We overhaul pumps, valves and drive units inside our customers' plants, and we build the handling cells for that work ourselves.
We need an overhead gantry robot frame on four columns, with three driven straight axes, to carry units between pallets, wash stand and test bench.

1. Volume is 20 a year. The aim is €60,000 each, with drives and cabling up to the cabinet's connectors. Cabinet, fence and grippers are ours.
2. It carries 300 kg, gripper included, at every point of its reach. The load may hang in the air for as long as we like, and must not drop when power fails.
3. The tool flange reaches at least 4.1 m lengthwise and 1.0 m across, from 650 mm above the floor or lower up to 1,850 mm or higher.
4. Speed is at least 0.6 m/s lengthwise, and 0.45 m/s across and vertically.
5. It returns to a taught point within 0.5 mm.
6. It stays within 7.0 x 3.7 m of floor and 5.3 m of headroom, in every position it can reach.
7. A conveyor 1.9 m wide runs lengthwise between the columns. Pallets come in from the long sides and need 1.75 m of clear height.
8. Floors are up to 20 mm out of level. On site we have a crane for 1 tonne.
9. Our grippers fit a flange to ISO 9409-1-160-11-M12, and need 24 V signals and air at 6 bar there.
10. Supply is 400 V three-phase, with at most 7 kW of motor power.
11. An axis that overruns its range at full speed must be caught without damage.
12. It works indoors, dry, at 5 to 40 °C, behind a fence. Nobody should have to lubricate it more than once a month.

## Design

**What hangs from what**

The payload is 300 kg, but what moves is more. I allow 185 kg for the vertical ram, 280 kg for the carriage with two drives, and 450 kg for the bridge. The lift then carries 485 kg, the cross axis 765 kg and the long axis 1,215 kg. The governing cases are an emergency stop with the ram right down, and the carriage standing at one end of the bridge.

A portal running on floor rails would need less steel overhead, but its rails would lie in the way of the pallets. I keep the columns still and run a bridge on two high beams. Column centres at 2,680 x 5,500 mm leave 2,160 mm between floor plates for the conveyor. The beams' undersides lie at 1,977 mm.

A ram between two bridge tubes would load them evenly, but it needs a second tube with its own seats. One tube with the ram in front is cheaper. The price is an offset of 301 mm, so 485 kg twists the bridge with 1.43 kN·m. Half goes to each end, and a 203 x 305 x 6.35 mm tube turns 0.14 mrad, or 0.27 mm at the tool.

A telescopic ram would save height. With 5.3 m available I take a rigid one: one tube, one rack and one pair of rails.

**Beams that stay straight**

With the carriage at the end of its stroke, one beam takes 773 kg, or 7.6 kN. A 203 x 305 mm tube with its welded rail pad has about 1.18 x 10⁸ mm⁴, so it sags 7,600 x 5,500³ / (48 x 210,000 x 1.18 x 10⁸) = 1.1 mm. A 203 mm square tube with the same pad would sag 2.6 mm. Aluminium in the same section would sag three times as much as steel.

The columns are 203 mm square tube. At its full peak the long axis's drive would brake with 8.1 kN. Shared by four columns taken as free at the top, that moves them 0.7 mm; 152 mm tube would give 1.7 mm. Each column stands on eight M20 studs between nuts, with 7 mm of adjustment down and 57 mm up, so levelling starts from the highest corner. Box ties bolt across both ends in slotted flanges.

Tubes are S355 and plates S235. At 20 a year castings would not repay their patterns, so the structure is sawn or laser-cut, plasma-cut where thick, and mostly welded. Welding pulls the seats out of line, so rail, block and rack seats are ground after stress relief. On beams, bridge and carriage plate each seat carries 0.5 mm for this.

**Three axes, one kind of drive**

Belts would be cheaper, but one more than 4 m long is a soft spring between motor and bridge. I use ground helical racks of module 3, 10 mm a tooth, with servos behind reducers.

*Lengthwise.* Two motors would have to be kept in step electronically. One 2 kW motor in the middle drives both sides through cardan shafts. A 40-tooth pinion moves 400 mm a turn, so 30:1 gives 667 mm/s at 3,000 rpm; 20 teeth would halve that. Rated force is 6.37 x 30 x 0.9 / 0.0637 = 2.7 kN, which accelerates 1,215 kg at 2.2 m/s². Each pinion shaft runs in two 35 mm pillow blocks, whose slots set the mesh. With the carriage at one end, one side would see 64% of the motor's full peak, about 330 N·m, against 400 N·m for the cardan shaft. Clamped hubs let me turn both pinions onto the same flank. By friction they hold about 270 N·m, and the four M6 screws in each flange about 200, so both would slip at 330. This axis's driver is therefore limited to 1.5 times rated torque, and the resistors that brake its motor when power fails are specified for no more, which leaves 165 N·m on the worse side; braking by the driver then takes 67 mm of the 97 between switch and buffer. Both grips are still to be tested, until they slip. The other sums keep the full peak, on the safe side.

*Across.* A 1 kW motor at 20:1 on a 20-tooth pinion gives 500 mm/s and 1.8 kN, or 2.4 m/s² on 765 kg. At peak the reducer sees 172 N·m of its 250.

*Vertical.* Ram and payload weigh 4.76 kN. Holding them takes 4,760 x 0.0318 / 20 = 7.6 N·m at the motor. A 4 kW motor gives 12.7 N·m continuously, so the load may hang without limit. Its 25 N·m spring brake holds 3.3 times the need. At peak the reducer sees 686 N·m of its 720. Its front bearing carries about 2.2 times the tooth force, reckoned between the bearings' pressure centres, because the pinion overhangs: 11 kN at rest and 50 kN at peak, against a static rating of 100 kN. The pinion is splined, since this joint holds the load.

**A long ram in short guides**

The ram is 203 mm square tube, 2,515 mm long, with a size 30 rail on each side. Its guide blocks are only 285 mm apart. At 6.7 m/s², ram and payload, with its centre 300 mm below the flange, make 5.9 kN·m about the upper pair. That is 21 kN on the lower pair and 10 kN on each block; a stop of the cross axis, at 7.1 m/s², gives 11. The two rail screws near a block hold about 6.5 kN by friction. I therefore set each rail in a groove against a shoulder, and fill the 0.1 mm on its other side with shim compound. The horizontal rails have no such lever, and are aligned with a straightedge and dial gauge.

Two heavy angles carry the blocks. The right one, on the rack's side, is dowelled; the left one closes on the ram in wide holes. The lift reducer sits on a slotted plate behind the wall of the carriage's drive head, and comes out backwards while the pinned ram stays in. The only brake leaves with it, so for this job and for any work beneath it the ram is locked to the carriage. A 30 mm pin of tempered 42CrMo4 goes through both angles and the ram, at one of five heights 300 mm apart, and a linch pin keeps it in. It comes loose with the robot, so only its holes are drawn. The ram is lowered onto it, and the main switch locked off, before work begins. Ram and payload bend the pin at 63 MPa. With the lift's peak of 21.6 kN on top it sees 350, where a 20 mm pin would see 1,170 and stay bent. If the motor is dead, the crane must first carry the ram to the next height, with the brake released.

Each limit switch trips 5 mm past the stroke. Polyurethane buffers begin 102 mm past it lengthwise, 23 mm across and 35 mm at either end of the lift.

**Lines, assembly and service**

Nine lines enter through one socket panel and run, with an earth wire, through an energy chain outside the right beam. Six go on across the bridge. Air and a signal lead go down inside the ram to its foot. Power, encoder and signal connectors do not mate with each other. Two electric lubricators feed a felt pinion in each rack.

On site the order is floor plates and columns, beams and ties, then rails, bridge, cross shaft, carriage, ram, upper drives and chains. I estimate the heaviest lift, a beam, at 600 kg. Sleeves through beams and bridge take the slings.

**Check against the brief**

1. Volume: met; nothing needs tooling. Price: not costed, so the €60,000 is open until parts are quoted and shop hours counted. Stock tube, laser-cut plate, a single bridge tube and one motor for the long axis serve it.
2. 300 kg, held indefinitely: met by torque. The brake is to be tested with a full load.
3. Reach: met, 4,600 x 1,160 mm, with the flange from 546 to 2,046 mm. The field lies 301 mm toward the front end.
4. Speed: met, 667, 500 and 500 mm/s.
5. Return within 0.5 mm: not yet met, and still to be tested. Lengthwise, 0.3 mm of tooth play and 0.09 mm from the reducer add up if a point is approached from both sides. With 0.35 mm across, that makes 0.52 mm at the tool, a miss. Either the meshes must be set closer, or the buyer's control must approach each point from one side only; the buyer has yet to agree to that.
6. Room: met, 6.23 x 3.30 m, and 4.75 m high with the top buffers pressed.
7. Passage: met, 2,160 mm between floor plates, and 1,977 mm under the beams over the 4.9 m between floor plates.
8. Floor and crane: met, with 57 mm of upward adjustment for 20 mm, and 600 kg for a 1 tonne crane; lifts are by estimate. The whole frame is put at 3.0 t, from four columns at 200 kg, two beams at 600, two ties at 55 and the 915 kg that moves, and is still to be weighed.
9. Flange, signals and air: met, with 11 M12 threads on a 160 mm circle, and a 24 V socket and a 10 bar air coupling at the ram's foot.
10. Supply: met, 2 + 1 + 4 = 7 kW, with nothing in hand.
11. Overrun: to be tested. Across, braking from full speed takes 18 mm plus reaction time, and only 18 mm lie between switch and buffer, so the buffer will be touched. For all three axes, the energy and force of a hit at full speed must first be worked out against the buffers' data.
12. Surroundings: suited to a dry hall. 5 to 40 °C isn't shown; motors, lubricators and buffers have to be specified for it. The monthly interval is to be tested.

Other weak spots remain. Racks and shafts run open, so the fence is essential. With the ram down, its chain hangs to about 1.4 m above the floor, and tall goods must stay clear of it. How tall they stand beside the ram is a question still to be put to the buyer; above 1.4 m, the chain needs another path.

design.py (build123d, millimetres) builds the pieces and their assembly, and ends with product, the parts list, where each made piece names the folder of its shop programs. Its other words: bodies: what moves as one, the first standing still; joins: how the copies of a body hold; joints: a tree, each at 0 in the pose drawn; loops: pins that close a linkage; couples: gears, screws, belts and cables; cables: drawn only; order: each copy with the way it comes from, and how far; show: about six seconds of the product at work; stands: false if it is held, hung or bolted down; mounted: what a wall, door or bench holds; carries: the load of its use; yearly: how many are made in a year; spec: the ratings, loads, sizes and flows of such a product; drives: what moves each axis; tools: tool points with their payload; tolerances: datums, sizes and fits that matter, by piece. Part 1 of 5:

FILE: design.py
"""Four-column, three-axis gantry robot: the bridge runs along y (axis X), the carriage along x (axis Y), the ram along z (axis Z)."""

import math

from build123d import *


# ---------------------------------------------------------------- stock and standard sizes
T2, T3, T5, T6, T10, T13, T16, T19, T25 = 2.28, 3.04, 4.76, 6.35, 9.53, 12.7, 15.88, 19.05, 25.4  # sheet and plate
TUBE, TUBE_DEEP = 203.2, 304.8  # 8 x 8 and 8 x 12 inch hollow sections
WALL = 6.35
PITCH = {5: 0.8, 6: 1, 8: 1.25, 10: 1.5, 12: 1.75, 14: 2, 16: 2, 20: 2.5}  # coarse threads
CLEAR = {5: 5.5, 6: 6.6, 8: 9, 10: 11, 12: 13.5, 16: 18, 20: 22}  # clearance holes, ISO 273
WASHER = {6: (6.4, 12, 1.6), 10: (10.5, 20, 2), 12: (13, 24, 2.5), 14: (15, 28, 2.5), 16: (17, 30, 3), 20: (21, 37, 3)}  # ISO 7089: bore, outside, thickness
HEXAGON = {6: 10, 10: 16, 12: 18, 14: 21, 16: 24, 20: 30}  # across flats
KEYS = {30: (8, 7, 4, 3.3), 32: (10, 8, 5, 3.3)}  # DIN 6885 by shaft: width, height, depth in the shaft, depth in the hub
KEY_L = 40
SINK = {5: 11.2, 10: 22.4}  # countersinks, ISO 10642
COUNTERBORE = {8: 14.3, 10: 17.5, 12: 19.5}
LEAD_IN = 0.5  # chamfer at shaft ends and bores
EDGE_BREAK = 0.4  # chamfer on the cut edges that a hand meets
FIT = 0.02  # play of a slip fit, taken off the shaft
DOWEL, DOWEL_L, DOWEL_TIGHT, DOWEL_FREE = 10, 40, 9.97, 10.02  # reamed under size where a dowel stays, over size where it lets go
SNIPE = 10  # a gusset's corner is cut back to clear the weld under it
SKIM = 0.5  # guide and rack seats are longer than the mill, so they are ground, once the weldment is stress-relieved and straightened within 0.3
SEAT = T13 - SKIM  # a welded strip, as ground
TRACK_BREAK = EDGE_BREAK + SKIM  # on plates with ground tracks, so that a chamfer is left at the tracks' ends

X, Y, Z = Vector(1, 0, 0), Vector(0, 1, 0), Vector(0, 0, 1)
STANDING = (Align.CENTER, Align.CENTER, Align.MIN)
HANGING = (Align.CENTER, Align.CENTER, Align.MAX)


def pair(size, middle=0):
    return [middle - size, middle + size]


def row(count, pitch, middle=0):
    return [middle + (i - (count - 1) / 2) * pitch for i in range(count)]


def grid(xs, ys):
    return [(x, y) for x in xs for y in ys]


def circle_of(count, diameter, start=45):
    turns = [math.radians(start + i * 360 / count) for i in range(count)]
    return [(diameter / 2 * math.cos(t), diameter / 2 * math.sin(t)) for t in turns]


# ---------------------------------------------------------------- guides, racks and chains
# Ball rails: rail width, height and waist; height over the block; block width, body, flange, gap, steel length, whole length; screw pattern
RAIL_35 = dict(w=34, h=29, waist=25, top=48, block=100, body=68, flange=18, gap=7.5, steel=80, long=112.4, screw="Cap screw M8x35", holes=grid(pair(31), pair(41)))
RAIL_30 = dict(w=28, h=26, waist=20.5, top=42, block=90, body=58, flange=16, gap=6, steel=70, long=97.4, screw="Cap screw M8x25", holes=grid(pair(26), pair(36)))
RAIL_PITCH, RAIL_SINK = 80, 12
RAIL_CHAMFER = 1.2  # on the edges of a rail's foot
# Grease nipples M6 in the blocks' end caps: across flats, height of the hexagon, the head's lean, the height at which it leaves, and how far out
STRAIGHT_NIPPLE, ANGLED_NIPPLE = (7, 3, 0, 3, 0), (9, 12.5, 90, 8, 4.5)
NIPPLE_DROP, NIPPLE_THREAD_L, NIPPLE_HOLE_L, NIPPLE_HEAD = 8, 5.5, 7.5, 6.5
X_RAIL_L, Y_RAIL_L, Z_RAIL_L = 5800, 2080, 2360  # an X rail is two matched lengths butted together, drawn as one

MODULE, TOOTH = 3, 10  # helical, so that the pitch along the rack is a round 10 mm
HELIX = math.acos(MODULE * math.pi / TOOTH)
PRESSURE = math.atan(math.tan(math.radians(20)) / math.cos(HELIX))
BACKLASH = 0.3
RACK_W, RACK_BACK, RACK_SCREW, RACK_PITCH, RACK_CHAMFER = 29, 26, 17, 125, 1.5  # width; back and screw line under the pitch line; screws apart; the back's edges
X_RACK_L, Y_RACK_L, Z_RACK_L = 5800, 1600, 1800  # an X rack is three lengths butted together, drawn as one
X_TEETH, SMALL_TEETH = 40, 20
X_PINION_R, PINION_R = X_TEETH * TOOTH / math.tau, SMALL_TEETH * TOOTH / math.tau
PINION_FACE, PINION_HUB = 13, 32  # from the middle of the teeth to the outer face, and to the end of the hub
END_WASHER_D, END_WASHER_T, END_GAP = 44, 8, 0.5  # the shaft ends short of the pinion's face, so that the washer clamps
SPLINE_D, SPLINE_MODULE, SPLINE_TEETH = 40, 2, 18  # DIN 5480, in the pinion that holds the ram

# A felt pinion runs in each rack on a hollow M12 x 1 axle, through which it is fed with oil
FELT_TEETH, FELT_BORE, FELT_PLAY = 18, 10, 0.1
FELT_R = FELT_TEETH * TOOTH / math.tau
SHORT_AXLE, LONG_AXLE, AXLE_FITTING_L = 60, 110, 16  # from the middle of the felt to the end of the thread; the push-in fitting beyond it
E_CLIP_GROOVE, E_CLIP_D, E_CLIP_T, E_CLIP_MOUTH = 8, 16, 1, 7
PUMP_SCREWS, PUMP_D, PUMP_H, PUMP_FOOT_T = pair(70), 66, 100, 4
PUMP_PORTS, PUMP_PORT_L = [(-12, 0), (12, 0), (0, 20)], 12  # two oil outlets and the lead
# P-clip for an oil line: band width, thickness and upper bend; rubber thickness, width, straight run and arc; screw hole, its place and the legs' end
P_CLIP_W, P_CLIP_T, P_CLIP_BEND = 12, 0.8, 1.5
P_CLIP_LINER, P_CLIP_WIDE, P_CLIP_RUN, P_CLIP_ARC = 1.5, 14.4, 3.62, 272
P_CLIP_HOLE, P_CLIP_HX, P_CLIP_END = 5.3, 11.5, 17.5
P_CLIP_LEGS = 2 * P_CLIP_T + 0.2

LINK, LINK_R, CHEEK, LINK_PIN = 80, 30, 7.3, 20  # energy chain: pitch, half height, cheek thickness, pin
WIDE, NARROW = 150, 100  # inner widths
BEND_LINKS = 5
BEND = 180 / BEND_LINKS
CHAIN_RISE = LINK / math.tan(math.radians(BEND / 2))  # from run to run
CHAIN_END_L, CHAIN_FOOT, CHAIN_FOOT_T, CHAIN_SCREW = 90, 46, 6, 34  # end bracket: length, foot from the pin, its thickness, screws off the middle
BRACKET_PLAY = 1  # the Z chain's upper bracket locks its link against swinging outward, within this angle
CLAMP_L, CLAMP_H = 14, 24  # the strain relief in each end bracket
LANE, LEAD = 17, 5  # cables lie this far apart in a chain; the diameter of switch leads, earth wires and oil lines
P_CLIP_AXIS = LEAD / 2 + P_CLIP_LINER + P_CLIP_T
EARTH_LANE = 6.5
LINES = {0: 10, 1: 8, 2: 12, 3: 8, 4: 14, 5: 10, 6: 8, EARTH_LANE: LEAD, 7: 10, 8: 10}  # lane and diameter of each line that leaves the frame
X_LANES = {n: (4 - n) * LANE for n in LINES}
Y_LANES = {n: (n - 5.5) * LANE for n in LINES if n >= 3}
Z_LANES = {EARTH_LANE: -1.5 * LANE, 7: -LANE / 2, 8: LANE / 2}
CLAMPED = {"X": [(at, LINES[n]) for n, at in X_LANES.items()], "Y": [(at, LINES[n]) for n, at in Y_LANES.items()], "Z": list(zip(Z_LANES.values(), (LEAD, LEAD, LINES[8])))}
TRIM, TRIM_LIP = 1.5, 2.5  # rubber edge strip round the holes that cables pass
# Crimp ring terminal M6 for 6 mm2: hole, ring and its thickness; from the screw to the sleeve, and its length; barrel and its length; sleeve
RING_TERMINAL_HOLE, RING_TERMINAL_B, RING_TERMINAL_T, RING_TERMINAL_F, RING_TERMINAL_H = 6.4, 12, 1, 13, 13.5
RING_TERMINAL_BARREL, RING_TERMINAL_BARRELL, RING_TERMINAL_SLEEVE = 5.6, 6.2, 6.7
SPRING_WASHER_OD, SPRING_WASHER_S, SPRING_WASHER_B = 11.8, 1.6, 2.5  # DIN 127 B for M6: outside, thickness, width of the section


def rail_holes(length):
    return row(int(length - 18) // RAIL_PITCH + 1, RAIL_PITCH)


def rack_holes(length):
    return row(length // RACK_PITCH, RACK_PITCH)


def flag_holes(length):
    return pair(length / 2 - 15)


# ---------------------------------------------------------------- columns
SPAN_X, SPAN_Y = 2680, 5500
FLOOR_W, FLOOR_L, ANCHOR_D = 520, 600, 18
ANCHORS = grid(pair(225), pair(250) + pair(120))
BASE_W, BASE_TOP, VENT_D = 400, 70, 20
STUDS = [p for p in grid(row(3, 150), row(3, 150)) if p != (0, 0)]
STUD_L, STUD_TOP, STUD_NUT_H = 145, 148, 18
COLUMN_L = 1875
FOOT_GUSSET_AT = 70
CAP_W, CAP_L = 400, 500
CAP_BOLTS = grid(pair(165), pair(110))
CAP_Z = BASE_TOP + COLUMN_L

# Gussets: reach from the wall, height along it, flat at the toe, flat at the tip
TALL_FOOT_GUSSET, SHORT_FOOT_GUSSET = (85, 320, 15, 15), (85, 220, 15, 15)
SIDE_CAP_GUSSET, END_CAP_GUSSET = (92, 200, 8, 20), (140, 200, 8, 20)
OUTER_BEAM_RIB, INNER_BEAM_RIB = (92, 200, 8, 8), (92, 100, 8, 8)
TIE_GUSSET = (80, 65, 8, 8)
SADDLE_GUSSET, SADDLE_GUSSET_HOLE = (250, 205, 8, 10), (75, 70, 55)
HANGER_RIB = (140, 295, 10, 12)
HEAD_RIB, HEAD_RIB_HOLE = (200, 220, 10, 12), (62, 55, 56)

# ---------------------------------------------------------------- beams and ties; a beam's own x points inward
BEAM_Z = CAP_Z + 2 * T16 + TUBE_DEEP / 2
BEAM_END = (SPAN_Y + CAP_L) / 2
BEAM_L = 2 * (BEAM_END - T16)
BEAM_RIB_AT = SPAN_Y / 2 - CAP_L / 2 + 20
SLEEVE_D, SLEEVE_WALL, SLEEVE_HOLE, BEAM_SLEEVES = 88.9, 4.76, 89, pair(775)
PAD_W, PAD_TRACK = 152.4, 36  # the rail lies in a ground track
PAD_TOP = TUBE_DEEP / 2 + T13
X_RAIL_Z = BEAM_Z + PAD_TOP - SKIM
RACK_STRIP_W, RACK_STRIP_AT = 41.275, 118  # it lies wholly above the pinion's teeth
END_PLATE_SHOULDER, END_PLATE_CORNER = 116, 28
TIE, TIE_WALL, TIE_CAP = 101.6, 4.76, 96
TIE_L = SPAN_X + TUBE - 2 * T5
TIE_FLANGE_W, TIE_FLANGE_H, TIE_SLOT_L, TIE_SLOT_W, TIE_VENT = 200, 270, 46, 14, 6
TIE_SCREWS = grid(pair(60), pair(105))
SHAFT_Y, SHAFT_Z = 300, 2155  # the cross shaft, as the bridge stands
X_RACK_X = SPAN_X / 2 - TUBE / 2 - SEAT - RACK_W / 2
X_RACK_Z = SHAFT_Z + X_PINION_R - BEAM_Z

STOP_LEG, STOP_W, STOP_CORNER, STOP_AXIS = 82.55, 55, 8, 60
STOP_SCREWS = grid([-56], pair(14))
BUFFER_D, BUFFER_L, BUFFER_STUD, BUFFER_THREAD_L = 50, 50, 19, 22
X_STOP_AT, X_STOP_APART = 2902, 48
FLAG_L, LONG_FLAG_L, FLAG_W = 80, 200, 15.875  # a limit's flag covers the whole overrun, with the buffers pressed flat
SENSOR_L, SENSOR_GAP, OVERTRAVEL = 80, 2, 5  # inductive M12

TROUGH_H, TROUGH_R, OUTLET_R = 140, 3, 8
X_TROUGH_W, X_TROUGH_L, X_TROUGH_X, X_TROUGH_Z = 200, 2000, 1604, 2250
TROUGH_GAP = 2
X_TROUGH_BRACKETS = pair(800)
BRACKET, BRACKET_SCREWS = 63.5, pair(25)
X_BRACKET_L = X_TROUGH_X + X_TROUGH_W / 2 - (SPAN_X + TUBE) / 2
SOCKET_LEG, SOCKET_FOOT, SOCKET_ANGLE_L, SOCKET_ANGLE_Y = 127, 76.2, 188, -2960  # an angle in the trough's near end holds the sockets
SOCKET_ROWS, SOCKET_PITCH, SOCKET_ANGLE_SCREWS = row(3, 40, 66), 19, grid(pair(60), [35])
# Motor power, encoders and 24 V signals each have a connector of their own kind, which mates with neither of the others
POWER, ENCODER, SIGNAL, AIR = "Panel socket", "Encoder socket", "Signal socket", "Air coupling"
RING_NUTS, STEMS = {POWER: 23, ENCODER: 17, SIGNAL: 23}, {POWER: 25, ENCODER: 20, SIGNAL: 25, AIR: 25}  # their threads
SOCKET_KINDS = [SIGNAL, ENCODER, POWER, ENCODER, POWER, POWER, ENCODER, SIGNAL, AIR]
SOCKETS = [(x, SOCKET_ROWS[i % 3]) for i, x in enumerate(row(len(SOCKET_KINDS), SOCKET_PITCH))]

# ---------------------------------------------------------------- bridge; its own origin is the middle of its tube
X_TRAVEL, Y_TRAVEL, Z_TRAVEL = 4600, 1160, 1500
PILLOW_H, PILLOW_BOLTS, PILLOW_FOOT, PILLOW_GRUB = 47.6, pair(63.5), 18, 20.4  # UCP207
BRIDGE_Y = SHAFT_Y - PILLOW_H - T16 - TUBE / 2
BRIDGE_Z = X_RAIL_Z + RAIL_35["top"] + T16 - SKIM + TUBE_DEEP / 2
BRIDGE_L, BRIDGE_SLEEVES, BRIDGE_END_HOLE, BRIDGE_END_INSET = 2872, pair(500), 45, 4
SADDLE_W, SADDLE_L, SADDLE_GUSSET_AT, X_BLOCKS = 220, 900, 85, pair(290)  # it meets the buffers while motor and Z chain are 60 from the ties
BLOCK_TRACK = 90  # the ground track that a size 35 block sits in
SADDLE_SCREWS = [(y, block + x) for block in X_BLOCKS for x, y in RAIL_35["holes"]]
Y_RAIL_AT, STRIP_W, Y_STRIP_L = 125, 44.45, 2100
Y_STOP_AT, Y_STOP_APART, STOP_PAD_L, STOP_PAD_W = 1060, 86, 90, 63.5  # the blocks stay on the rails with the buffers pressed 40
Y_SEAT, Y_SEAT_L, Y_SEAT_AT = 41.275, 1640, 15 - TUBE / 2  # an angle that holds the rack on top of the bridge
Y_PITCH_LINE = Y_SEAT_AT + SEAT + RACK_BACK
Y_RACK_Z = TUBE_DEEP / 2 + SEAT + RACK_W / 2
Y_TROUGH_W, Y_TROUGH_L, Y_TROUGH_Z = 150, 2040, 2650
Y_TROUGH_Y = BRIDGE_Y + TUBE / 2 + TROUGH_GAP + Y_TROUGH_W / 2
Y_TROUGH_BRACKETS, CABLE_REST = row(4, 600), 1200
Y_TROUGH_EYE = (-965, 60, 22)  # a hole in its front wall: along, up, diameter
Y_TROUGH_OUTLET = (420, 50, 130, 34)  # the X motor's cables leave by this slot: along, across, length, width
Y_BRACKET_L = Y_TROUGH_W + TROUGH_GAP

HANGER_TOP = BRIDGE_Z - 30 - SHAFT_Z  # end hangers lap on the bridge's back
END_HANGER_W, END_HANGER_X, END_HANGER_DROP, PILLOWS = 152, 1106, 103, pair(45)
MID_HANGER_W, MID_HANGER_DROP, MID_HANGER_HOLES = 250, 130, grid(pair(97), [-105])
GEARBOX_W, GEARBOX_H, GEARBOX_HALF, GEARBOX_SCREWS = 150, 200, 80, grid(pair(57), pair(84))
CARDAN_FROM, CARDAN_TO, CARDAN_D, CARDAN_FLANGE, CARDAN_TUBE = 215, 930, 65, 6, 45  # light cardan shaft, size 65
CARDAN_SCREWS, CARDAN_SPIGOT, CARDAN_SPIGOT_L, CARDAN_RECESS = circle_of(4, 52), 35, 1.5, 2  # DIN flange 65: its 35 H7 recess takes the hub's spigot
CARDAN_L, CARDAN_CROSS, CARDAN_SLEEVE_AT, CARDAN_SLEEVE_L, CARDAN_SLIDE = CARDAN_TO - CARDAN_FROM, 36, 255, 110, 20
HUB_L, HUB_THREAD_L, HUB_SLACK = 75, 14, 3
HUB_SLIT, HUB_CLAMP_SEAT, HUB_CLAMPS = 2, 10, grid([23], row(3, 18, 46))  # the hubs clamp plain shafts at any angle, so that both pinions can be phased to their racks
SHAFT_D, JOURNAL_D = 30, 35
SHAFT_FROM = CARDAN_TO + HUB_SLACK
JOURNAL_FROM, JOURNAL_TO = CARDAN_TO + HUB_L + HUB_SLACK, X_RACK_X - PINION_HUB
SHAFT_TO = X_RACK_X + PINION_FACE - END_GAP
PINION_KEY_AT = (PINION_FACE - PINION_HUB) / 2  # from the middle of the teeth
SHAFT_KEY_AT = X_RACK_X + PINION_KEY_AT
END_THREAD_L = 22
X_OILER_Y, X_OILER_Z = SHAFT_Y - 11 * TOOTH, SHAFT_Z + X_PINION_R - FELT_R  # its axle sits in the end hanger's outer rib
OILER_RIB_HOLE = (BRIDGE_Y + TUBE / 2 - X_OILER_Y, BRIDGE_Z - TUBE_DEEP / 2 - X_OILER_Z)
HANGER_EYE, HANGER_EYE_D = (0, 160), 12  # for the oil line
X_PUMP_AT, OIL_LINE_AT, OIL_CLIPS = (-985, -20), -115, row(5, 400)  # on the bridge's back, seen from behind

ARM_W, ARM_FROM, ARM_KNEE, ARM_TO = 90, 112, 315, 395  # carries the X chain's moving end
LEDGE_L, LEDGE_SCREWS = 70, grid(pair(28), pair(14, TUBE / 2 + 42))
IO_L, IO_W, IO_H, IO_SCREWS, IO_TRUNK = 160, 54, 26, pair(72), -48  # sensor distribution box
IO_PORTS = grid(row(4, 24, 18), pair(13))
ARM_IO_AT = 270

# ---------------------------------------------------------------- carriage; its own origin is the middle of the plate, level with the guide angles' seats
CARRIAGE_X, CARRIAGE_Z, CARRIAGE_BACK = 442, 2500, T25 - SKIM
CARRIAGE_Y = BRIDGE_Y - TUBE / 2 - SEAT - RAIL_35["top"] - CARRIAGE_BACK + SKIM
CARRIAGE_W, CARRIAGE_H, Y_BLOCKS = 794, 500, pair(339)
STRIKER_L, STRIKER_W, STRIKER_T, STRIKER_SCREWS, STRIKER_THREAD_L = 226, 50.8, 9.525, pair(45), 18  # takes the whole face of both Y buffers, ahead of the blocks' end caps
CARRIAGE_SCREWS = [(bx + x, bz + y) for bx, bz in grid(Y_BLOCKS, pair(Y_RAIL_AT, BRIDGE_Z - CARRIAGE_Z)) for x, y in RAIL_35["holes"]]
CARRIAGE_EYES, CARRIAGE_EYE_D = grid(Y_BLOCKS, [-20]), 8
RAM_GAP = 13
RAM_AHEAD = RAM_GAP + TUBE / 2
GUIDE_AT = TUBE / 2 + SEAT + RAIL_30["top"]  # the guide angles' inner faces
GUIDE_STOCK, GUIDE_SKIM, GUIDE_L = (228.6, 127, 25.4), 0.4, 480
GUIDE_LEG, GUIDE_FOOT, GUIDE_T = (size - GUIDE_SKIM for size in GUIDE_STOCK)
GUIDE_TRACKS, GUIDE_TRACK = pair(GUIDE_AT + GUIDE_FOOT / 2), 132  # ground in the plate's front
Z_BLOCKS = (-110, 175)
GUIDE_BLOCK_SCREWS = [(x - block, RAM_AHEAD + y) for block in Z_BLOCKS for x, y in RAIL_30["holes"]]  # in the right angle, whose x points down
GUIDE_SCREW_AT, GUIDE_SCREW_HOLE = 89, 15  # wide holes let the left angle close on the ram
GUIDE_SCREWS, GUIDE_DOWELS = pair(70) + pair(200), pair(135)
GUIDE_BUFFER_AT = RAM_AHEAD + 45
NOTCH_L, NOTCH_W, NOTCH_R = 75, 72, 10  # in each angle's lower end, for the buffer that stops the rising ram
NOTCH_FLOOR = GUIDE_L / 2 - NOTCH_L
GUIDE_BUFFERS = [(-GUIDE_L / 2, GUIDE_BUFFER_AT), (NOTCH_FLOOR, RAM_AHEAD)]
# For work on the lift or beneath it, a loose pin 30 x 400 goes through both angles and the ram: ahead of the ram's axis, above the carriage's origin, hole
LOCK_AHEAD, LOCK_UP, LOCK_HOLE = 55, 19, 32
COVER_H, COVER_AT, COVER_SCREWS, COVER_SLOT, COVER_THREAD_L = 216, 122, pair(93), 9.5, 14
COVER_W = 2 * (GUIDE_AT + GUIDE_T)

# Servo motors: flange, length, pilot, screw circle, screw, shaft and its length, length of the brake, side that the sockets face
X_MOTOR = dict(flange=130, long=195, pilot=110, circle=145, screw=8, shaft=22, reach=57, brake=0, side=-1)
Y_MOTOR = dict(flange=130, long=165, pilot=110, circle=145, screw=8, shaft=22, reach=57, brake=0, side=1)
Z_MOTOR = dict(flange=180, long=265, pilot=114.3, circle=200, screw=12, shaft=35, reach=65, brake=40, side=1)
MOTOR_FLANGE_T, MOTOR_CAP_L, SOCKET_RISE, SOCKET_REACH = 14, 42, 20, 30
PLUG_L, SENSOR_PLUG_L, GLAND_L = 55, 40, 45
# Planetary reducers, along z from the output flange: body, ring gear and its pitch circle; pilot and its length; screws and their circle;
# the output's two taper roller bearings, back to back: bore, outside, width, and where each begins
FRAME_120 = dict(d=120, ring=110, pitch=96, pilot=90, nose=4, screw=8, circle=108, bore=40, outside=68, wide=19, bearings=(0, 24))  # two 32008
FRAME_142 = dict(d=142, ring=136, pitch=120, pilot=130, nose=30, screw=10, circle=165, bore=50, outside=90, wide=24.75, bearings=(-28, 18))  # two 32210
REDUCER_L, REDUCER_SHAFT, REDUCER_FLANGE_T, REDUCER_THREAD_L = 185, 32, 30, 25
RING_FROM, RING_MIDDLE, RING_TO = 45, 75, 105
FAST_STAGE, SLOW_STAGE, BEVEL_STAGE = 5, 4, 6
REACH, SPACER_L, SPACER_D = 64, 13.5, 40  # from the Y reducer's flange to the middle of the pinion's teeth
CLAMP_AT = (26, 10, 160)  # the screw that clamps the motor's shaft
MESH_L, MESH_W, MESH_SLOT, MESH_OPENING = 190, 170, 8, 160  # slotted plate that sets the Y pinion's mesh
MESH_SCREWS, Y_REDUCER_SCREWS = grid(pair(78), pair(64)), circle_of(4, FRAME_120["circle"])
# The Z plate lies behind the head's wall and comes off with its reducer; a jack screw sets it, and then it is reamed with the wall for two dowels
Z_MESH_L, Z_MESH_OPENING, Z_MESH_SINK, JACK_AT = 236, 150, 11, 14
Z_MESH_SCREWS, Z_MESH_DOWELS, Z_REDUCER_SCREWS = grid(pair(100), pair(60)), [(-100, -33), (100, 33)], circle_of(4, FRAME_142["circle"])
Z_OILER, Z_OILER_WAY = (-10 * TOOTH, PINION_R - FELT_R), 28  # its axle sits in that plate, and passes a notch in the wall

# The drive head is one weldment behind the carriage plate; places are from the carriage's origin
Y_PINION = Vector(-52, BRIDGE_Y + Y_PITCH_LINE + PINION_R - CARRIAGE_Y, BRIDGE_Z + Y_RACK_Z - CARRIAGE_Z)
Z_SEAT_BACK = 3  # the seat's shoulder behind the Z rack
Z_RACK_X = TUBE / 2 + Z_SEAT_BACK + RACK_BACK
Z_PINION = Vector(Z_RACK_X + PINION_R, -38.5, 390)
WALL_BACK = CARRIAGE_BACK + T16
Z_REACH = WALL_BACK + T19 - Z_PINION.Y
Y_OILER = (Y_PINION.X - 11 * TOOTH, Y_PINION.Y - PINION_R + FELT_R)  # its axle sits in the shelf
SHELF_TOP = Y_PINION.Z + REACH - T16
SHELF_FROM, SHELF_TO, SHELF_BACK = -385, 282, 278
HEAD_WALL = [(-275, 165), (275, 165), (275, 200), (352, 200), (352, 395), (408, 510), (50, 510), (50, 385), (-60, 385), (-60, 315), (SHELF_FROM, 315), (SHELF_FROM, 200), (-275, 200)]
HEAD_SCREWS, HEAD_DOWELS = grid(row(6, 80), [192]), grid(pair(160), [192])
HEAD_RIBS = (60, 270)
JACK_HOLE = (JACK_AT, Z_PINION.Z - SHELF_TOP)  # in the right rib
CHAIN_POST_TOP, CHAIN_POST_FOOT, CHAIN_POST_X, CHAIN_POST_Y = 110, 70, -320, 258
CHAIN_DECK_W, CHAIN_DECK_L, CHAIN_POST_RIB = 118, 185, (45, 70, 6, 6)
DECK_EARTH = (-300, 280)
Z_CHAIN_X, Z_TAB_Y, Z_TAB_W, Z_TAB_TOP, Z_TAB_DROP, Z_TAB_R = -305, -56, 120, 306, 62, 8
IO_AT, PUMP_AT = (-290, 100), (320, 290)

# ---------------------------------------------------------------- ram; its own origin is the middle of the tube's top
RAM_TOP, RAM_L = 3125, 2515
RAM_HOLE_D, RAM_HOLES = 95.2, [-106 - 300 * i for i in range(8)]
RAM_LOCKS = [(-LOCK_AHEAD, CARRIAGE_Z + LOCK_UP - RAM_TOP - lift) for lift in row(5, 300, 850)]  # midway between those holes
RAM_TOP_W, RAM_TOP_D = 390, 220
RAM_BORE, CHAIN_PLATE_BORE, RAM_EARTH = 50, 44, (-130, -60)
RAM_CAP, NECK, NECK_L, NECK_BORE = 195, 101.6, 36, 60
TOOL_W, TOOL_T = 220, 18  # faced after welding
TOOL_PILOT, TOOL_PILOT_L, TOOL_PIN_D = 100, 8, 12  # tool flange ISO 9409-1-160-11-M12: centring recess H8, one pin hole H7
TOOL_PIN, *TOOL_SCREWS = circle_of(12, 160, 0)
Z_RAIL_AT, Z_STRIP_L = -13 - Z_RAIL_L / 2, 2435
Z_STRIP_AT = -8 - Z_STRIP_L / 2
Z_STRIP_T, Z_SHOULDERS_FROM = 15.875, Z_RAIL_AT - Z_RAIL_L / 2 - Z_STRIP_AT  # a shoulder on each side of the rail takes the ram's side load when X brakes
Z_GROOVE_ROOM = 0.1  # between the rail and its second shoulder
Z_SEAT_W, Z_SEAT_H, Z_SEAT_T, Z_SEAT_L = 22.225, 38.1, 15, 1840  # a rebated bar on the ram's side holds the rack by its side and its back
Z_SEAT_AT = -995
LUG_L, LUG_W, LUG_H, LUG_SINK, LUG_SCREWS = 60, STRIP_W, 63.5, 13, pair(15)
LUG_DOWEL, LUG_DOWEL_DEPTH = (0, 13), 30
Z_OVERRUN = 35  # from either end of the stroke to its buffers
LUG_AT = CARRIAGE_Z - NOTCH_FLOOR - BUFFER_L - Z_OVERRUN - Z_TRAVEL - RAM_TOP - LUG_L / 2
ROD_D, ROD_THREAD_L = 22.225, 22
ROD_L = RAM_TOP - (CARRIAGE_Z + GUIDE_L / 2 + BUFFER_L + Z_OVERRUN + END_WASHER_T)  # a foot spreads its load over the buffer
RODS = grid(pair(GUIDE_AT + GUIDE_T / 2), [RAM_AHEAD - GUIDE_BUFFER_AT])
CHAIN_PLATE = [(-387, -280), (72, -280), (72, 70), (-72, 70), (-72, -127), (-387, -127)]
CHAIN_PLATE_SCREWS, CHAIN_PLATE_SLOT, CHAIN_TAB_H = grid(pair(52), pair(50)), (80, 34), 80
TOOL_SOCKETS = grid(pair(35), [-RAM_L + 40])  # in the back wall; they and their plugs stay under the carriage plate with the top stop's buffers pressed flat
CABLES_OVER = 46  # the tool's lead and hose cross the top and go down inside

# ---------------------------------------------------------------- chains: the fixed end's pin, and the links in the straight runs
CHAIN_LIFT = LINK_R + 0.1
X_CHAIN_PIN, X_CHAIN_RUNS = Vector(X_TROUGH_X, -2575, X_TROUGH_Z + T2 + CHAIN_LIFT), (55, 16)
Y_CHAIN_PIN, Y_CHAIN_RUNS = Vector(-420, Y_TROUGH_Y, Y_TROUGH_Z + T2 + CHAIN_LIFT), (2, 8)
Z_CHAIN_PIN, Z_CHAIN_RUNS = Vector(CARRIAGE_X + Z_CHAIN_X, CARRIAGE_Y + Z_TAB_Y - CHAIN_LIFT, 2720), (15, 19)
# The first pin that bends, the one from which the second run sways, and the one beyond which the links hang from the moving end
CHAINS = {"X": (X_CHAIN_RUNS, 39, 73, 75), "Y": (Y_CHAIN_RUNS, 1, 13, 14), "Z": (Z_CHAIN_RUNS, 0, 20, 13)}
X_CHAIN_FOOT = X_CHAIN_PIN.Y + (X_CHAIN_RUNS[0] - X_CHAIN_RUNS[1]) * LINK - CHAIN_FOOT - BRIDGE_Y  # where each moving end is screwed down
Y_CHAIN_FOOT = Y_CHAIN_PIN.X + (Y_CHAIN_RUNS[1] - Y_CHAIN_RUNS[0]) * LINK + CHAIN_FOOT - CARRIAGE_X
Z_CHAIN_FOOT = Z_CHAIN_PIN.Z + (Z_CHAIN_RUNS[1] - Z_CHAIN_RUNS[0]) * LINK + CHAIN_FOOT - RAM_TOP
ARM_TOP = X_CHAIN_PIN.Z + CHAIN_RISE - CHAIN_LIFT - BRIDGE_Z
DECK_TOP = Y_CHAIN_PIN.Z + CHAIN_RISE - CHAIN_LIFT - CARRIAGE_Z
Z_CHAIN_FRONT = Z_TAB_Y - CHAIN_LIFT - CHAIN_RISE + RAM_AHEAD  # the front run's axis, from the ram's

# ---------------------------------------------------------------- switches: the two limits and home, each in a lane of its own
X_SENSORS = [(-62, 170), (62, 170), (43, 205)]  # in a saddle
Y_SENSORS = [(-235, 216), (-180, 238), (-210, 260)]  # in the shelf
Z_SENSORS = [(30, 300), (5, 325), (-20, 350)]  # in the head's wall
FLAG_PAST = OVERTRAVEL + FLAG_L / 2
X_FLAGS = [(lane, along + way * (X_TRAVEL / 2 + OVERTRAVEL + LONG_FLAG_L / 2)) for (lane, along), way in zip(X_SENSORS, (-1, 1, 0))]
X_FLAG_LENGTHS = (LONG_FLAG_L, LONG_FLAG_L, FLAG_L)
Y_FLAGS = [(along + way * (Y_TRAVEL / 2 + FLAG_PAST), lane + CARRIAGE_Y - BRIDGE_Y) for (along, lane), way in zip(Y_SENSORS, (-1, 1, 0))]
Z_FLAGS = [(lane, along + CARRIAGE_Z - RAM_TOP + shift) for (lane, along), shift in zip(Z_SENSORS, (-Z_TRAVEL - FLAG_PAST, FLAG_PAST, -Z_TRAVEL / 2))]

# ---------------------------------------------------------------- tapped holes, in each piece's own plane
PAD_RAIL_HOLES = grid([0], rail_holes(X_RAIL_L))
PAD_STOP_HOLES = [(side + y, way * (X_STOP_AT - x)) for side in pair(X_STOP_APART) for way in (-1, 1) for x, y in STOP_SCREWS]
PAD_FLAG_HOLES = [(-x, -y + d) for (x, y), length in zip(X_FLAGS, X_FLAG_LENGTHS) for d in flag_holes(length)]
RACK_STRIP_HOLES = grid(rack_holes(X_RACK_L), [X_RACK_Z + RACK_SCREW - RACK_STRIP_AT])
END_PLATE_HOLES = [(x, y + TUBE_DEEP / 2) for x, y in TIE_SCREWS]
BRIDGE_FLAG_HOLES = [(x + d, y) for x, y in Y_FLAGS for d in flag_holes(FLAG_L)]
Y_STRIP_HOLES = grid(rail_holes(Y_RAIL_L), [0])
Y_SEAT_HOLES = grid(rack_holes(Y_RACK_L), [SEAT + RACK_BACK - RACK_SCREW])
STOP_PAD_HOLES = [(x + STOP_LEG / 2, y) for x, y in STOP_SCREWS]
END_HANGER_HOLES = grid(PILLOWS, PILLOW_BOLTS)
ARM_CHAIN_HOLES = grid(pair(CHAIN_SCREW, X_TROUGH_X - SPAN_X / 2), [X_CHAIN_FOOT])
ARM_IO_HOLES = [(0, ARM_IO_AT + d) for d in IO_SCREWS]
CARRIAGE_GUIDE_HOLES = grid(pair(GUIDE_AT + GUIDE_SCREW_AT), GUIDE_SCREWS)
CARRIAGE_DOWEL_HOLES = grid([GUIDE_AT + GUIDE_SCREW_AT], GUIDE_DOWELS)
CARRIAGE_EDGE_HOLES = [(BRIDGE_Z - CARRIAGE_Z + d, T25 / 2) for d in STRIKER_SCREWS]
GUIDE_COVER_HOLES = [at + d for at in pair(COVER_AT) for d in COVER_SCREWS]
COVER_HOLES = grid(pair(GUIDE_AT + GUIDE_T / 2), COVER_SCREWS)
WALL_MESH_HOLES, WALL_DOWEL_HOLES, (WALL_OILER,) = ([(Z_PINION.X - v, Z_PINION.Z + u) for u, v in points] for points in (Z_MESH_SCREWS, Z_MESH_DOWELS, [Z_OILER]))
WALL_PUMP_HOLES = [(PUMP_AT[0], PUMP_AT[1] + d) for d in PUMP_SCREWS]
SHELF_MESH_HOLES = [(Y_PINION.X + u, Y_PINION.Y + v) for u, v in MESH_SCREWS]
SHELF_IO_HOLES = [(IO_AT[0] + d, IO_AT[1]) for d in IO_SCREWS]
DECK_AT = (CHAIN_POST_X, CHAIN_POST_Y - 12 + CHAIN_DECK_L / 2)
DECK_HOLES = grid([Y_CHAIN_FOOT - DECK_AT[0]], pair(CHAIN_SCREW, Y_TROUGH_Y - CARRIAGE_Y - DECK_AT[1])) + [(DECK_EARTH[0] - DECK_AT[0], DECK_EARTH[1] - DECK_AT[1])]
Z_TAB_HOLES = grid(pair(CHAIN_SCREW), [Z_CHAIN_PIN.Z + CHAIN_FOOT - CARRIAGE_Z - Z_TAB_TOP])
RAM_FLAG_HOLES = [(x, z + d) for x, z in Z_FLAGS for d in flag_holes(FLAG_L)]
Z_STRIP_HOLES = grid([at + Z_RAIL_AT - Z_STRIP_AT for at in rail_holes(Z_RAIL_L)], [0])
Z_STRIP_LUG_HOLES = grid([LUG_AT + d - Z_STRIP_AT for d in LUG_SCREWS], [0])
Z_STRIP_DOWEL = (LUG_AT - Z_STRIP_AT + LUG_DOWEL[0], LUG_DOWEL[1])
Z_SEAT_HOLES = grid(rack_holes(Z_RACK_L), [Z_RACK_X - RACK_SCREW - (TUBE + Z_SEAT_W) / 2])
CHAIN_TAB_HOLES = grid(pair(CHAIN_SCREW), [Z_CHAIN_FOOT - T16 + CHAIN_TAB_H / 2])
X_BRACKET_MIDDLE = (X_BRACKET_L - X_TROUGH_W) / 2
X_BRACKET_HOLES = [(X_BRACKET_MIDDLE + d, BRACKET / 2) for d in BRACKET_SCREWS + [-X_LANES[EARTH_LANE]]]
Y_BRACKET_HOLES = [(TROUGH_GAP / 2 + d, BRACKET / 2) for d in BRACKET_SCREWS]
LEDGE_HOLES = [(x, y - (TUBE + LEDGE_L) / 2) for x, y in LEDGE_SCREWS]
X_TROUGH_HOLES = grid(X_TROUGH_BRACKETS, BRACKET_SCREWS)
X_TROUGH_EARTH = (X_TROUGH_BRACKETS[0], X_LANES[EARTH_LANE])
X_TROUGH_END_HOLES = X_TROUGH_HOLES + [X_TROUGH_EARTH] + grid([X_CHAIN_PIN.Y - CHAIN_FOOT + X_TROUGH_L], pair(CHAIN_SCREW))
X_TROUGH_END_HOLES += [(SOCKET_ANGLE_Y + y + X_TROUGH_L, x) for x, y in SOCKET_ANGLE_SCREWS]
Y_TROUGH_HOLES = grid(Y_TROUGH_BRACKETS, BRACKET_SCREWS) + grid([Y_CHAIN_PIN.X + CHAIN_FOOT], pair(CHAIN_SCREW))

# Seats are drilled and tapped after welding, so their holes run on through the tube's wall: the wall's outer face, the holes in it, the thread
BEAM_TOP, BEAM_SIDE = Plane.XY.offset(TUBE_DEEP / 2), Plane.YZ.offset(TUBE / 2)
BEAM_WALL_HOLES = [(BEAM_TOP, PAD_RAIL_HOLES, 8), (BEAM_TOP, PAD_STOP_HOLES, 10), (BEAM_TOP, PAD_FLAG_HOLES, 5), (BEAM_SIDE, [(y, z + RACK_STRIP_AT) for y, z in RACK_STRIP_HOLES], 8)]
TUBE_FRONT, TUBE_BACK = Plane.XZ.offset(TUBE / 2), Plane(origin=Y * TUBE / 2, x_dir=-X, z_dir=Y)
BRIDGE_WALL_HOLES = [(TUBE_FRONT, grid(rail_holes(Y_RAIL_L), pair(Y_RAIL_AT)), 8),
                     (TUBE_FRONT, [(way * (Y_STOP_AT - x), z + y) for way in (-1, 1) for z in pair(Y_STOP_APART) for x, y in STOP_SCREWS], 10),
                     (BEAM_TOP, [(x, y + Y_SEAT_AT) for x, y in Y_SEAT_HOLES], 8), (BEAM_TOP, BRIDGE_FLAG_HOLES, 5),
                     (TUBE_BACK, [(X_PUMP_AT[0], X_PUMP_AT[1] + d) for d in PUMP_SCREWS], 6), (TUBE_BACK, grid(OIL_CLIPS, [OIL_LINE_AT + P_CLIP_HX]), 5)]
RAM_SIDES = [Plane(origin=way * TUBE / 2 + Z * Z_STRIP_AT, x_dir=Z, z_dir=way) for way in (-X, X)]
RAM_WALL_HOLES = [(side, holes, thread) for side in RAM_SIDES for holes, thread in ((Z_STRIP_HOLES, 8), (Z_STRIP_LUG_HOLES, 12))]


# ================================================================ made pieces
def hollow_section(plane, w, h, wall, length):
    with BuildPart() as tube:
        with BuildSketch(plane):
            RectangleRounded(w, h, 2 * wall)
            RectangleRounded(w - 2 * wall, h - 2 * wall, wall, mode=Mode.SUBTRACT)
        extrude(amount=length / 2, both=True)
    return tube.part


def round_tube(d, wall, length):
    with BuildPart() as tube:
        Cylinder(d / 2, length, align=STANDING)
        Hole(d / 2 - wall)
    return tube.part


def angle_bar(w, h, wall, length):
    """Along x, with its heel on the axis and its legs along +y and +z."""
    with BuildPart() as bar:
        with BuildSketch(Plane.YZ):
            Polygon((0, 0), (w, 0), (w, wall), (wall, wall), (wall, h), (0, h), align=None)
        extrude(amount=length / 2, both=True)
    return bar.part


def tapped_bar(length, width, thickness, holes, thread):
    with BuildPart() as bar:
        Box(length, width, thickness, align=STANDING)
        with Locations(*holes):
            Hole(thread / 2)
    return bar.part


def wall_holes(groups):
    """Tapped holes through one wall of the tube that is being built."""
    for face, points, thread in groups:
        with Locations(*[face.location * Pos(x, y) for x, y in points]):
            Cylinder(thread / 2, WALL, align=HANGING, mode=Mode.SUBTRACT)


def dowel_holes(points, z, d):
    """Reamed holes in the part that is being built, chamfered on the face at z; z = 0 is its underside."""
    with Locations(*[Location((x, y, z), (0 if z else 180, 0, 0)) for x, y in points]):
        CounterSinkHole(d / 2, round(d) / 2 + LEAD_IN, counter_sink_angle=90)


def break_edges(piece, axis=Axis.Z, size=EDGE_BREAK):
    """Chamfers both outer rims of the plate, bar or tube that is being built."""
    faces = piece.faces().sort_by(axis)
    chamfer(faces[0].outer_wire().edges() + faces[-1].outer_wire().edges(), size)


def gusset(size, thickness, *holes):
    """Its corner is the origin: it reaches out along x and stands along y."""
    reach, height, toe, tip = size
    with BuildPart() as plate:
        with BuildSketch():
            Polygon((SNIPE, 0), (reach, 0), (reach, toe), (tip, height), (0, height), (0, SNIPE), align=None)
            for x, y, d in holes:
                with Locations((x, y)):
                    Circle(d / 2, mode=Mode.SUBTRACT)
        extrude(amount=thickness / 2, both=True)
    return plate.part


def trough(length, width, holes, outlet=None):
    with BuildPart() as channel:
        with BuildSketch(Plane.YZ) as section:
            Rectangle(width, TROUGH_H, align=(Align.CENTER, Align.MIN))
            fillet(section.vertices().group_by(Axis.Y)[0], TROUGH_R + T2)
            with Locations((0, T2)):
                RectangleRounded(width - 2 * T2, 2 * TROUGH_H, TROUGH_R, align=(Align.CENTER, Align.MIN), mode=Mode.SUBTRACT)
        extrude(amount=length / 2, both=True)
        ends = channel.edges().group_by(Axis.X)
        chamfer(ends[0] + ends[-1] + channel.edges().filter_by(Axis.X).group_by(Axis.Z)[-1], EDGE_BREAK)
        with BuildSketch():
            with Locations(*holes):
                Circle(CLEAR[6] / 2)
            if outlet:
                with Locations(outlet[:2]):
                    RectangleRounded(*outlet[2:], OUTLET_R)
        extrude(amount=T2, mode=Mode.SUBTRACT)
    return channel.part


def make_floor_plate():
    with BuildPart() as plate:
        with BuildSketch():
            RectangleRounded(FLOOR_W, FLOOR_L, 20)
        extrude(amount=T25)
        break_edges(plate)
        with Locations(*[(x, y, T25) for x, y in ANCHORS]):
            CounterSinkHole(ANCHOR_D / 2, ANCHOR_D / 2 + EDGE_BREAK, counter_sink_angle=90)
        with Locations(*STUDS):
            Hole(20 / 2)
    return plate.part


def make_base_plate():
    with BuildPart() as plate:
        with BuildSketch():
            RectangleRounded(BASE_W, BASE_W, 25)
        extrude(amount=T19)
        break_edges(plate)
        with Locations(*STUDS):
            Hole(CLEAR[20] / 2)
        Hole(VENT_D / 2)  # vents the column
    return plate.part


def make_column_tube():
    return hollow_section(Plane.XY, TUBE, TUBE, WALL, COLUMN_L)


def make_tall_foot_gusset():
    with BuildPart() as plate:
        add(gusset(TALL_FOOT_GUSSET, T13))
        break_edges(plate)
    return plate.part


def make_short_foot_gusset():
    return gusset(SHORT_FOOT_GUSSET, T13)


def make_cap_plate():
    """One tops each column, and its twin is welded under the beam."""
    with BuildPart() as plate:
        with BuildSketch():
            RectangleRounded(CAP_W, CAP_L, 3)
        extrude(amount=T16)
        break_edges(plate)
        with Locations(*CAP_BOLTS):
            Hole(CLEAR[16] / 2)
    return plate.part


def make_side_cap_gusset():
    return gusset(SIDE_CAP_GUSSET, T13)


def make_end_cap_gusset():
    return gusset(END_CAP_GUSSET, T13)


def make_beam_tube():
    with BuildPart() as tube:
        add(hollow_section(Plane.ZX, TUBE_DEEP, TUBE, WALL, BEAM_L))
        with Locations(Plane.YZ):
            with Locations(*grid(BEAM_SLEEVES, [0])):
                Hole(SLEEVE_HOLE / 2)
        wall_holes(BEAM_WALL_HOLES)
    return tube.part


def make_lifting_sleeve():
    return round_tube(SLEEVE_D, SLEEVE_WALL, TUBE)


def make_beam_end_plate():
    """Closes the beam, and flares out to the cap plate as its end ribs."""
    foot, outer, top = CAP_W / 2 - 3, TUBE / 2 + 2, TUBE_DEEP + T13 - 1
    with BuildPart() as plate:
        with BuildSketch():
            Polygon((-foot, 0), (foot, 0), (foot, 8), (END_PLATE_SHOULDER, INNER_BEAM_RIB[1]), (END_PLATE_SHOULDER, top - END_PLATE_CORNER),
                    (PAD_W / 2 + 4, top), (-PAD_W / 2 - 4, top), (-outer, top - END_PLATE_CORNER), (-outer, OUTER_BEAM_RIB[1]), (-foot, 8), align=None)
        extrude(amount=T16 / 2, both=True)
        break_edges(plate)
        with Locations(*END_PLATE_HOLES):
            Hole(12 / 2)
    return plate.part


def make_outer_beam_rib():
    return gusset(OUTER_BEAM_RIB, T13)


def make_inner_beam_rib():
    return gusset(INNER_BEAM_RIB, T13)


def make_rail_pad():
    with BuildPart() as pad:
        Box(PAD_W, BEAM_L, T13, align=STANDING)
        with Locations((0, 0, T13)):
            Box(PAD_TRACK, BEAM_L, SKIM, align=HANGING, mode=Mode.SUBTRACT)
        for holes, thread in ((PAD_RAIL_HOLES, 8), (PAD_STOP_HOLES, 10)):
            with Locations(*holes):
                Hole(thread / 2)
        with Locations(*[(x, y, T13) for x, y in PAD_FLAG_HOLES]):
            CounterSinkHole(5 / 2, 5 / 2 + EDGE_BREAK, counter_sink_angle=90)
    return pad.part


def make_rack_strip():
    return tapped_bar(BEAM_L, RACK_STRIP_W, SEAT, RACK_STRIP_HOLES, 8)


def make_tie_tube():
    with BuildPart() as tube:
        add(hollow_section(Plane.YZ, TIE, TIE, TIE_WALL, TIE_L))
        break_edges(tube, Axis.X)
        Cylinder(TIE_VENT / 2, TIE, align=HANGING, mode=Mode.SUBTRACT)
    return tube.part


def make_tie_cap():
    with BuildPart() as cap:
        with BuildSketch():
            RectangleRounded(TIE_CAP, TIE_CAP, 7)
        extrude(amount=T5)
    return cap.part


def make_tie_flange():
    with BuildPart() as flange:
        with BuildSketch():
            RectangleRounded(TIE_FLANGE_W, TIE_FLANGE_H, 15)
            with Locations(*TIE_SCREWS):
                SlotOverall(TIE_SLOT_L, TIE_SLOT_W, mode=Mode.SUBTRACT)
        extrude(amount=T13)
    return flange.part


def make_tie_gusset():
    return gusset(TIE_GUSSET, T13)


def make_stop_block():
    """The buffer's face is x = 0, and the foot lies behind it."""
    with BuildPart() as block:
        with BuildSketch(Plane.XZ):
            Polygon((0, 0), (0, STOP_LEG), (-T19, STOP_LEG), (-T19, T19), (-STOP_LEG, T19), (-STOP_LEG, 0), align=None)
        extrude(amount=STOP_W / 2, both=True)
        fillet(block.edges().filter_by(Axis.X).group_by(Axis.Z)[-1], STOP_CORNER)
        with Locations(*STOP_SCREWS):
            Hole(CLEAR[10] / 2)
        with Locations(Plane.YZ):
            with Locations((0, STOP_AXIS)):
                Hole(10 / 2)
    return block.part


def countersunk_bar(length, width, thickness, holes, screw):
    with BuildPart() as bar:
        Box(length, width, thickness, align=STANDING)
        with Locations(*[(x, 0, thickness) for x in holes]):
            CounterSinkHole(CLEAR[screw] / 2, SINK[screw] / 2, counter_sink_angle=90)
    return bar.part

def make_flag():
    return countersunk_bar(FLAG_L, FLAG_W, T6, flag_holes(FLAG_L), 5)


def make_long_flag():
    return countersunk_bar(LONG_FLAG_L, FLAG_W, T6, flag_holes(LONG_FLAG_L), 5)


def make_x_trough():
    return trough(X_TROUGH_L - TROUGH_GAP, X_TROUGH_W, X_TROUGH_HOLES)


def make_x_trough_end():
    return trough(X_TROUGH_L - TROUGH_GAP, X_TROUGH_W, X_TROUGH_END_HOLES)


def make_x_trough_bracket():
    """The trough lies on z = 0, and the second leg hangs down, +z; the third hole can take an earth screw."""
    with BuildPart() as bracket:
        add(angle_bar(BRACKET, BRACKET, T10, X_BRACKET_L))
        with Locations(*X_BRACKET_HOLES):
            Hole(6 / 2)
    return bracket.part


def make_socket_angle():
    with BuildPart() as angle:
        add(angle_bar(SOCKET_FOOT, SOCKET_LEG, T6, SOCKET_ANGLE_L))
        with Locations(*SOCKET_ANGLE_SCREWS):
            Hole(6 / 2)
        with Locations(Plane.XZ):
            for at, kind in zip(SOCKETS, SOCKET_KINDS):
                with Locations(at):
                    Hole(STEMS[kind] / 2)
    return angle.part


def make_bridge_tube():
    with BuildPart() as tube:
        add(hollow_section(Plane.YZ, TUBE, TUBE_DEEP, WALL, BRIDGE_L))
        break_edges(tube, Axis.X)
        with Locations(Plane.XZ):
            with Locations(*grid(BRIDGE_SLEEVES, [0])):
                Hole(SLEEVE_HOLE / 2)
        wall_holes(BRIDGE_WALL_HOLES)
    return tube.part


def make_bridge_end_plate():
    with BuildPart() as plate:
        with BuildSketch():
            RectangleRounded(TUBE - 2 * BRIDGE_END_INSET, TUBE_DEEP - 2 * BRIDGE_END_INSET, 9)
            Circle(BRIDGE_END_HOLE / 2, mode=Mode.SUBTRACT)
        extrude(amount=T6)
    return plate.part


def make_saddle():
    with BuildPart() as plate:
        with BuildSketch():
            RectangleRounded(SADDLE_W, SADDLE_L, 3)
        extrude(amount=T16)
        break_edges(plate, size=TRACK_BREAK)
        with Locations(*grid([0], X_BLOCKS)):
            Box(SADDLE_W, BLOCK_TRACK, SKIM, align=STANDING, mode=Mode.SUBTRACT)
        with Locations(*SADDLE_SCREWS):
            Hole(CLEAR[10] / 2)
        with Locations(*X_SENSORS):
            Hole(12 / 2)
    return plate.part


def make_saddle_gusset():
    return gusset(SADDLE_GUSSET, T13, SADDLE_GUSSET_HOLE)


def make_y_rail_strip():
    return tapped_bar(Y_STRIP_L, STRIP_W, SEAT, Y_STRIP_HOLES, 8)


def make_stop_pad():
    return tapped_bar(STOP_PAD_L, STOP_PAD_W, T13, STOP_PAD_HOLES, 10)


def make_y_rack_seat():
    with BuildPart() as seat:
        add(angle_bar(Y_SEAT, Y_SEAT, T13, Y_SEAT_L))
        break_edges(seat, Axis.X, TRACK_BREAK)
        with Locations((0, T13, SEAT), (0, SEAT, T13)):  # the wheel leaves the corner, which the rack's chamfer clears
            Box(Y_SEAT_L, Y_SEAT, Y_SEAT, align=(Align.CENTER, Align.MIN, Align.MIN), mode=Mode.SUBTRACT)
        with Locations(*Y_SEAT_HOLES):
            Hole(8 / 2)
    return seat.part


def make_end_hanger():
    """Its origin faces the cross shaft."""
    with BuildPart() as plate:
        with BuildSketch():
            with Locations((0, (HANGER_TOP - END_HANGER_DROP) / 2)):
                RectangleRounded(END_HANGER_W, HANGER_TOP + END_HANGER_DROP, 3)
        extrude(amount=T16)
        break_edges(plate)
        with Locations(*END_HANGER_HOLES):
            Hole(14 / 2)
        with Locations(HANGER_EYE):
            Hole(HANGER_EYE_D / 2)
    return plate.part


def make_middle_hanger():
    rise = BRIDGE_Z - TUBE_DEEP / 2 - SHAFT_Z
    with BuildPart() as plate:
        with BuildSketch():
            with Locations((0, (rise - MID_HANGER_DROP) / 2)):
                RectangleRounded(MID_HANGER_W, rise + MID_HANGER_DROP, 3)
        extrude(amount=T16)
        break_edges(plate)
        with Locations(*GEARBOX_SCREWS):
            Hole(CLEAR[16] / 2)
        with Locations(*MID_HANGER_HOLES):
            Hole(CLEAR[10] / 2)
    return plate.part


def make_hanger_rib():
    return gusset(HANGER_RIB, T13)


def make_oiler_rib():
    return gusset(HANGER_RIB, T13, (*OILER_RIB_HOLE, 12))


def make_y_trough():
    x, z, d = Y_TROUGH_EYE
    with BuildPart() as channel:
        add(trough(Y_TROUGH_L, Y_TROUGH_W, Y_TROUGH_HOLES, Y_TROUGH_OUTLET))
        with BuildSketch(Plane.XZ):
            with Locations((x, z)):
                Circle(d / 2)
        extrude(amount=Y_TROUGH_W, mode=Mode.SUBTRACT)
    return channel.part


def make_y_trough_bracket():
    with BuildPart() as bracket:
        add(angle_bar(BRACKET, BRACKET, T10, Y_BRACKET_L))
        with Locations(*Y_BRACKET_HOLES):
            Hole(6 / 2)
    return bracket.part


def make_arm_ledge():
    return tapped_bar(ARM_W, LEDGE_L, T16, LEDGE_HOLES, 8)


def make_chain_arm():
    """Its origin is over the middle of the right saddle."""
    reach = X_TROUGH_X - SPAN_X / 2 + X_TROUGH_W / 2 - 5
    with BuildPart() as arm:
        with BuildSketch() as outline:
            Polygon((-ARM_W / 2, ARM_FROM), (ARM_W / 2, ARM_FROM), (ARM_W / 2, ARM_KNEE), (reach, ARM_KNEE), (reach, ARM_TO), (-ARM_W / 2, ARM_TO), align=None)
            fillet(outline.vertices(), 10)
        extrude(amount=T10)
        break_edges(arm)
        for holes, d in ((LEDGE_SCREWS, CLEAR[8]), (ARM_CHAIN_HOLES, 6), (ARM_IO_HOLES, 5)):
            with Locations(*holes):
                Hole(d / 2)
    return arm.part


def make_shaft_hub():
    """The cardan flange bears on z = 0; the slit lies toward +x, and its screws enter from +y."""
    with BuildPart() as hub:
        Cylinder(CARDAN_D / 2, HUB_L, align=STANDING)
        Cylinder((CARDAN_SPIGOT - FIT) / 2, CARDAN_SPIGOT_L, align=HANGING)
        Hole(SHAFT_D / 2)
        levels = hub.edges().filter_by(GeomType.CIRCLE).group_by(Axis.Z)
        chamfer(levels[0] + levels[1].sort_by(SortBy.RADIUS)[-1:] + levels[-1], LEAD_IN)
        with Locations(*CARDAN_SCREWS):
            Cylinder(6 / 2, HUB_THREAD_L, align=STANDING, mode=Mode.SUBTRACT)
        with Locations(*[Location((x, HUB_CLAMP_SEAT, z), (-90, 0, 0)) for x, z in HUB_CLAMPS]):
            Cylinder(COUNTERBORE[8] / 2, CARDAN_D, align=STANDING, mode=Mode.SUBTRACT)
            Box(CARDAN_D, COUNTERBORE[8], CARDAN_D, align=(Align.MIN, Align.CENTER, Align.MIN), mode=Mode.SUBTRACT)
            Cylinder(CLEAR[8] / 2, HUB_CLAMP_SEAT, align=HANGING, mode=Mode.SUBTRACT)
            Cylinder(8 / 2, CARDAN_D, align=HANGING, mode=Mode.SUBTRACT)
        Box(CARDAN_D, HUB_SLIT, 3 * HUB_L, align=(Align.MIN, Align.CENTER, Align.CENTER), mode=Mode.SUBTRACT)
    return hub.part


def make_pinion_shaft():
    """Along z, measured from the middle of the bridge; the pinion's keyway lies toward +x."""
    width, _, depth, _ = KEYS[SHAFT_D]
    seat, journal = (SHAFT_D - FIT) / 2, (JOURNAL_D - FIT) / 2
    with BuildPart() as shaft:
        with BuildSketch(Plane.XZ) as half:
            Polygon((0, SHAFT_FROM), (seat, SHAFT_FROM), (seat, JOURNAL_FROM), (journal, JOURNAL_FROM), (journal, JOURNAL_TO), (seat, JOURNAL_TO), (seat, SHAFT_TO), (0, SHAFT_TO), align=None)
            chamfer([v for v in half.vertices() if v.X > seat + 1 or (v.X > 1 and not JOURNAL_FROM - 1 < v.Y < JOURNAL_TO + 1)], LEAD_IN)
        revolve(axis=Axis.Z)
        with BuildSketch(Plane.YZ.offset(SHAFT_D / 2 - depth)):
            with Locations((0, SHAFT_KEY_AT)):
                SlotOverall(KEY_L, width, rotation=90)
        extrude(amount=depth, mode=Mode.SUBTRACT)
        with Locations((0, 0, SHAFT_TO)):
            Cylinder(10 / 2, END_THREAD_L, align=HANGING, mode=Mode.SUBTRACT)
    return shaft.part


def make_pinion_washer():
    with BuildPart() as washer:
        Cylinder(END_WASHER_D / 2, END_WASHER_T, align=STANDING)
        chamfer(washer.edges().filter_by(GeomType.CIRCLE), LEAD_IN)
        with Locations((0, 0, END_WASHER_T)):
            CounterSinkHole(CLEAR[10] / 2, SINK[10] / 2, counter_sink_angle=90)
    return washer.part


def make_pinion_spacer():
    with BuildPart() as spacer:
        Cylinder(SPACER_D / 2, SPACER_L, align=STANDING)
        Hole(REDUCER_SHAFT / 2)
        chamfer(spacer.edges().filter_by(GeomType.CIRCLE), LEAD_IN)
    return spacer.part
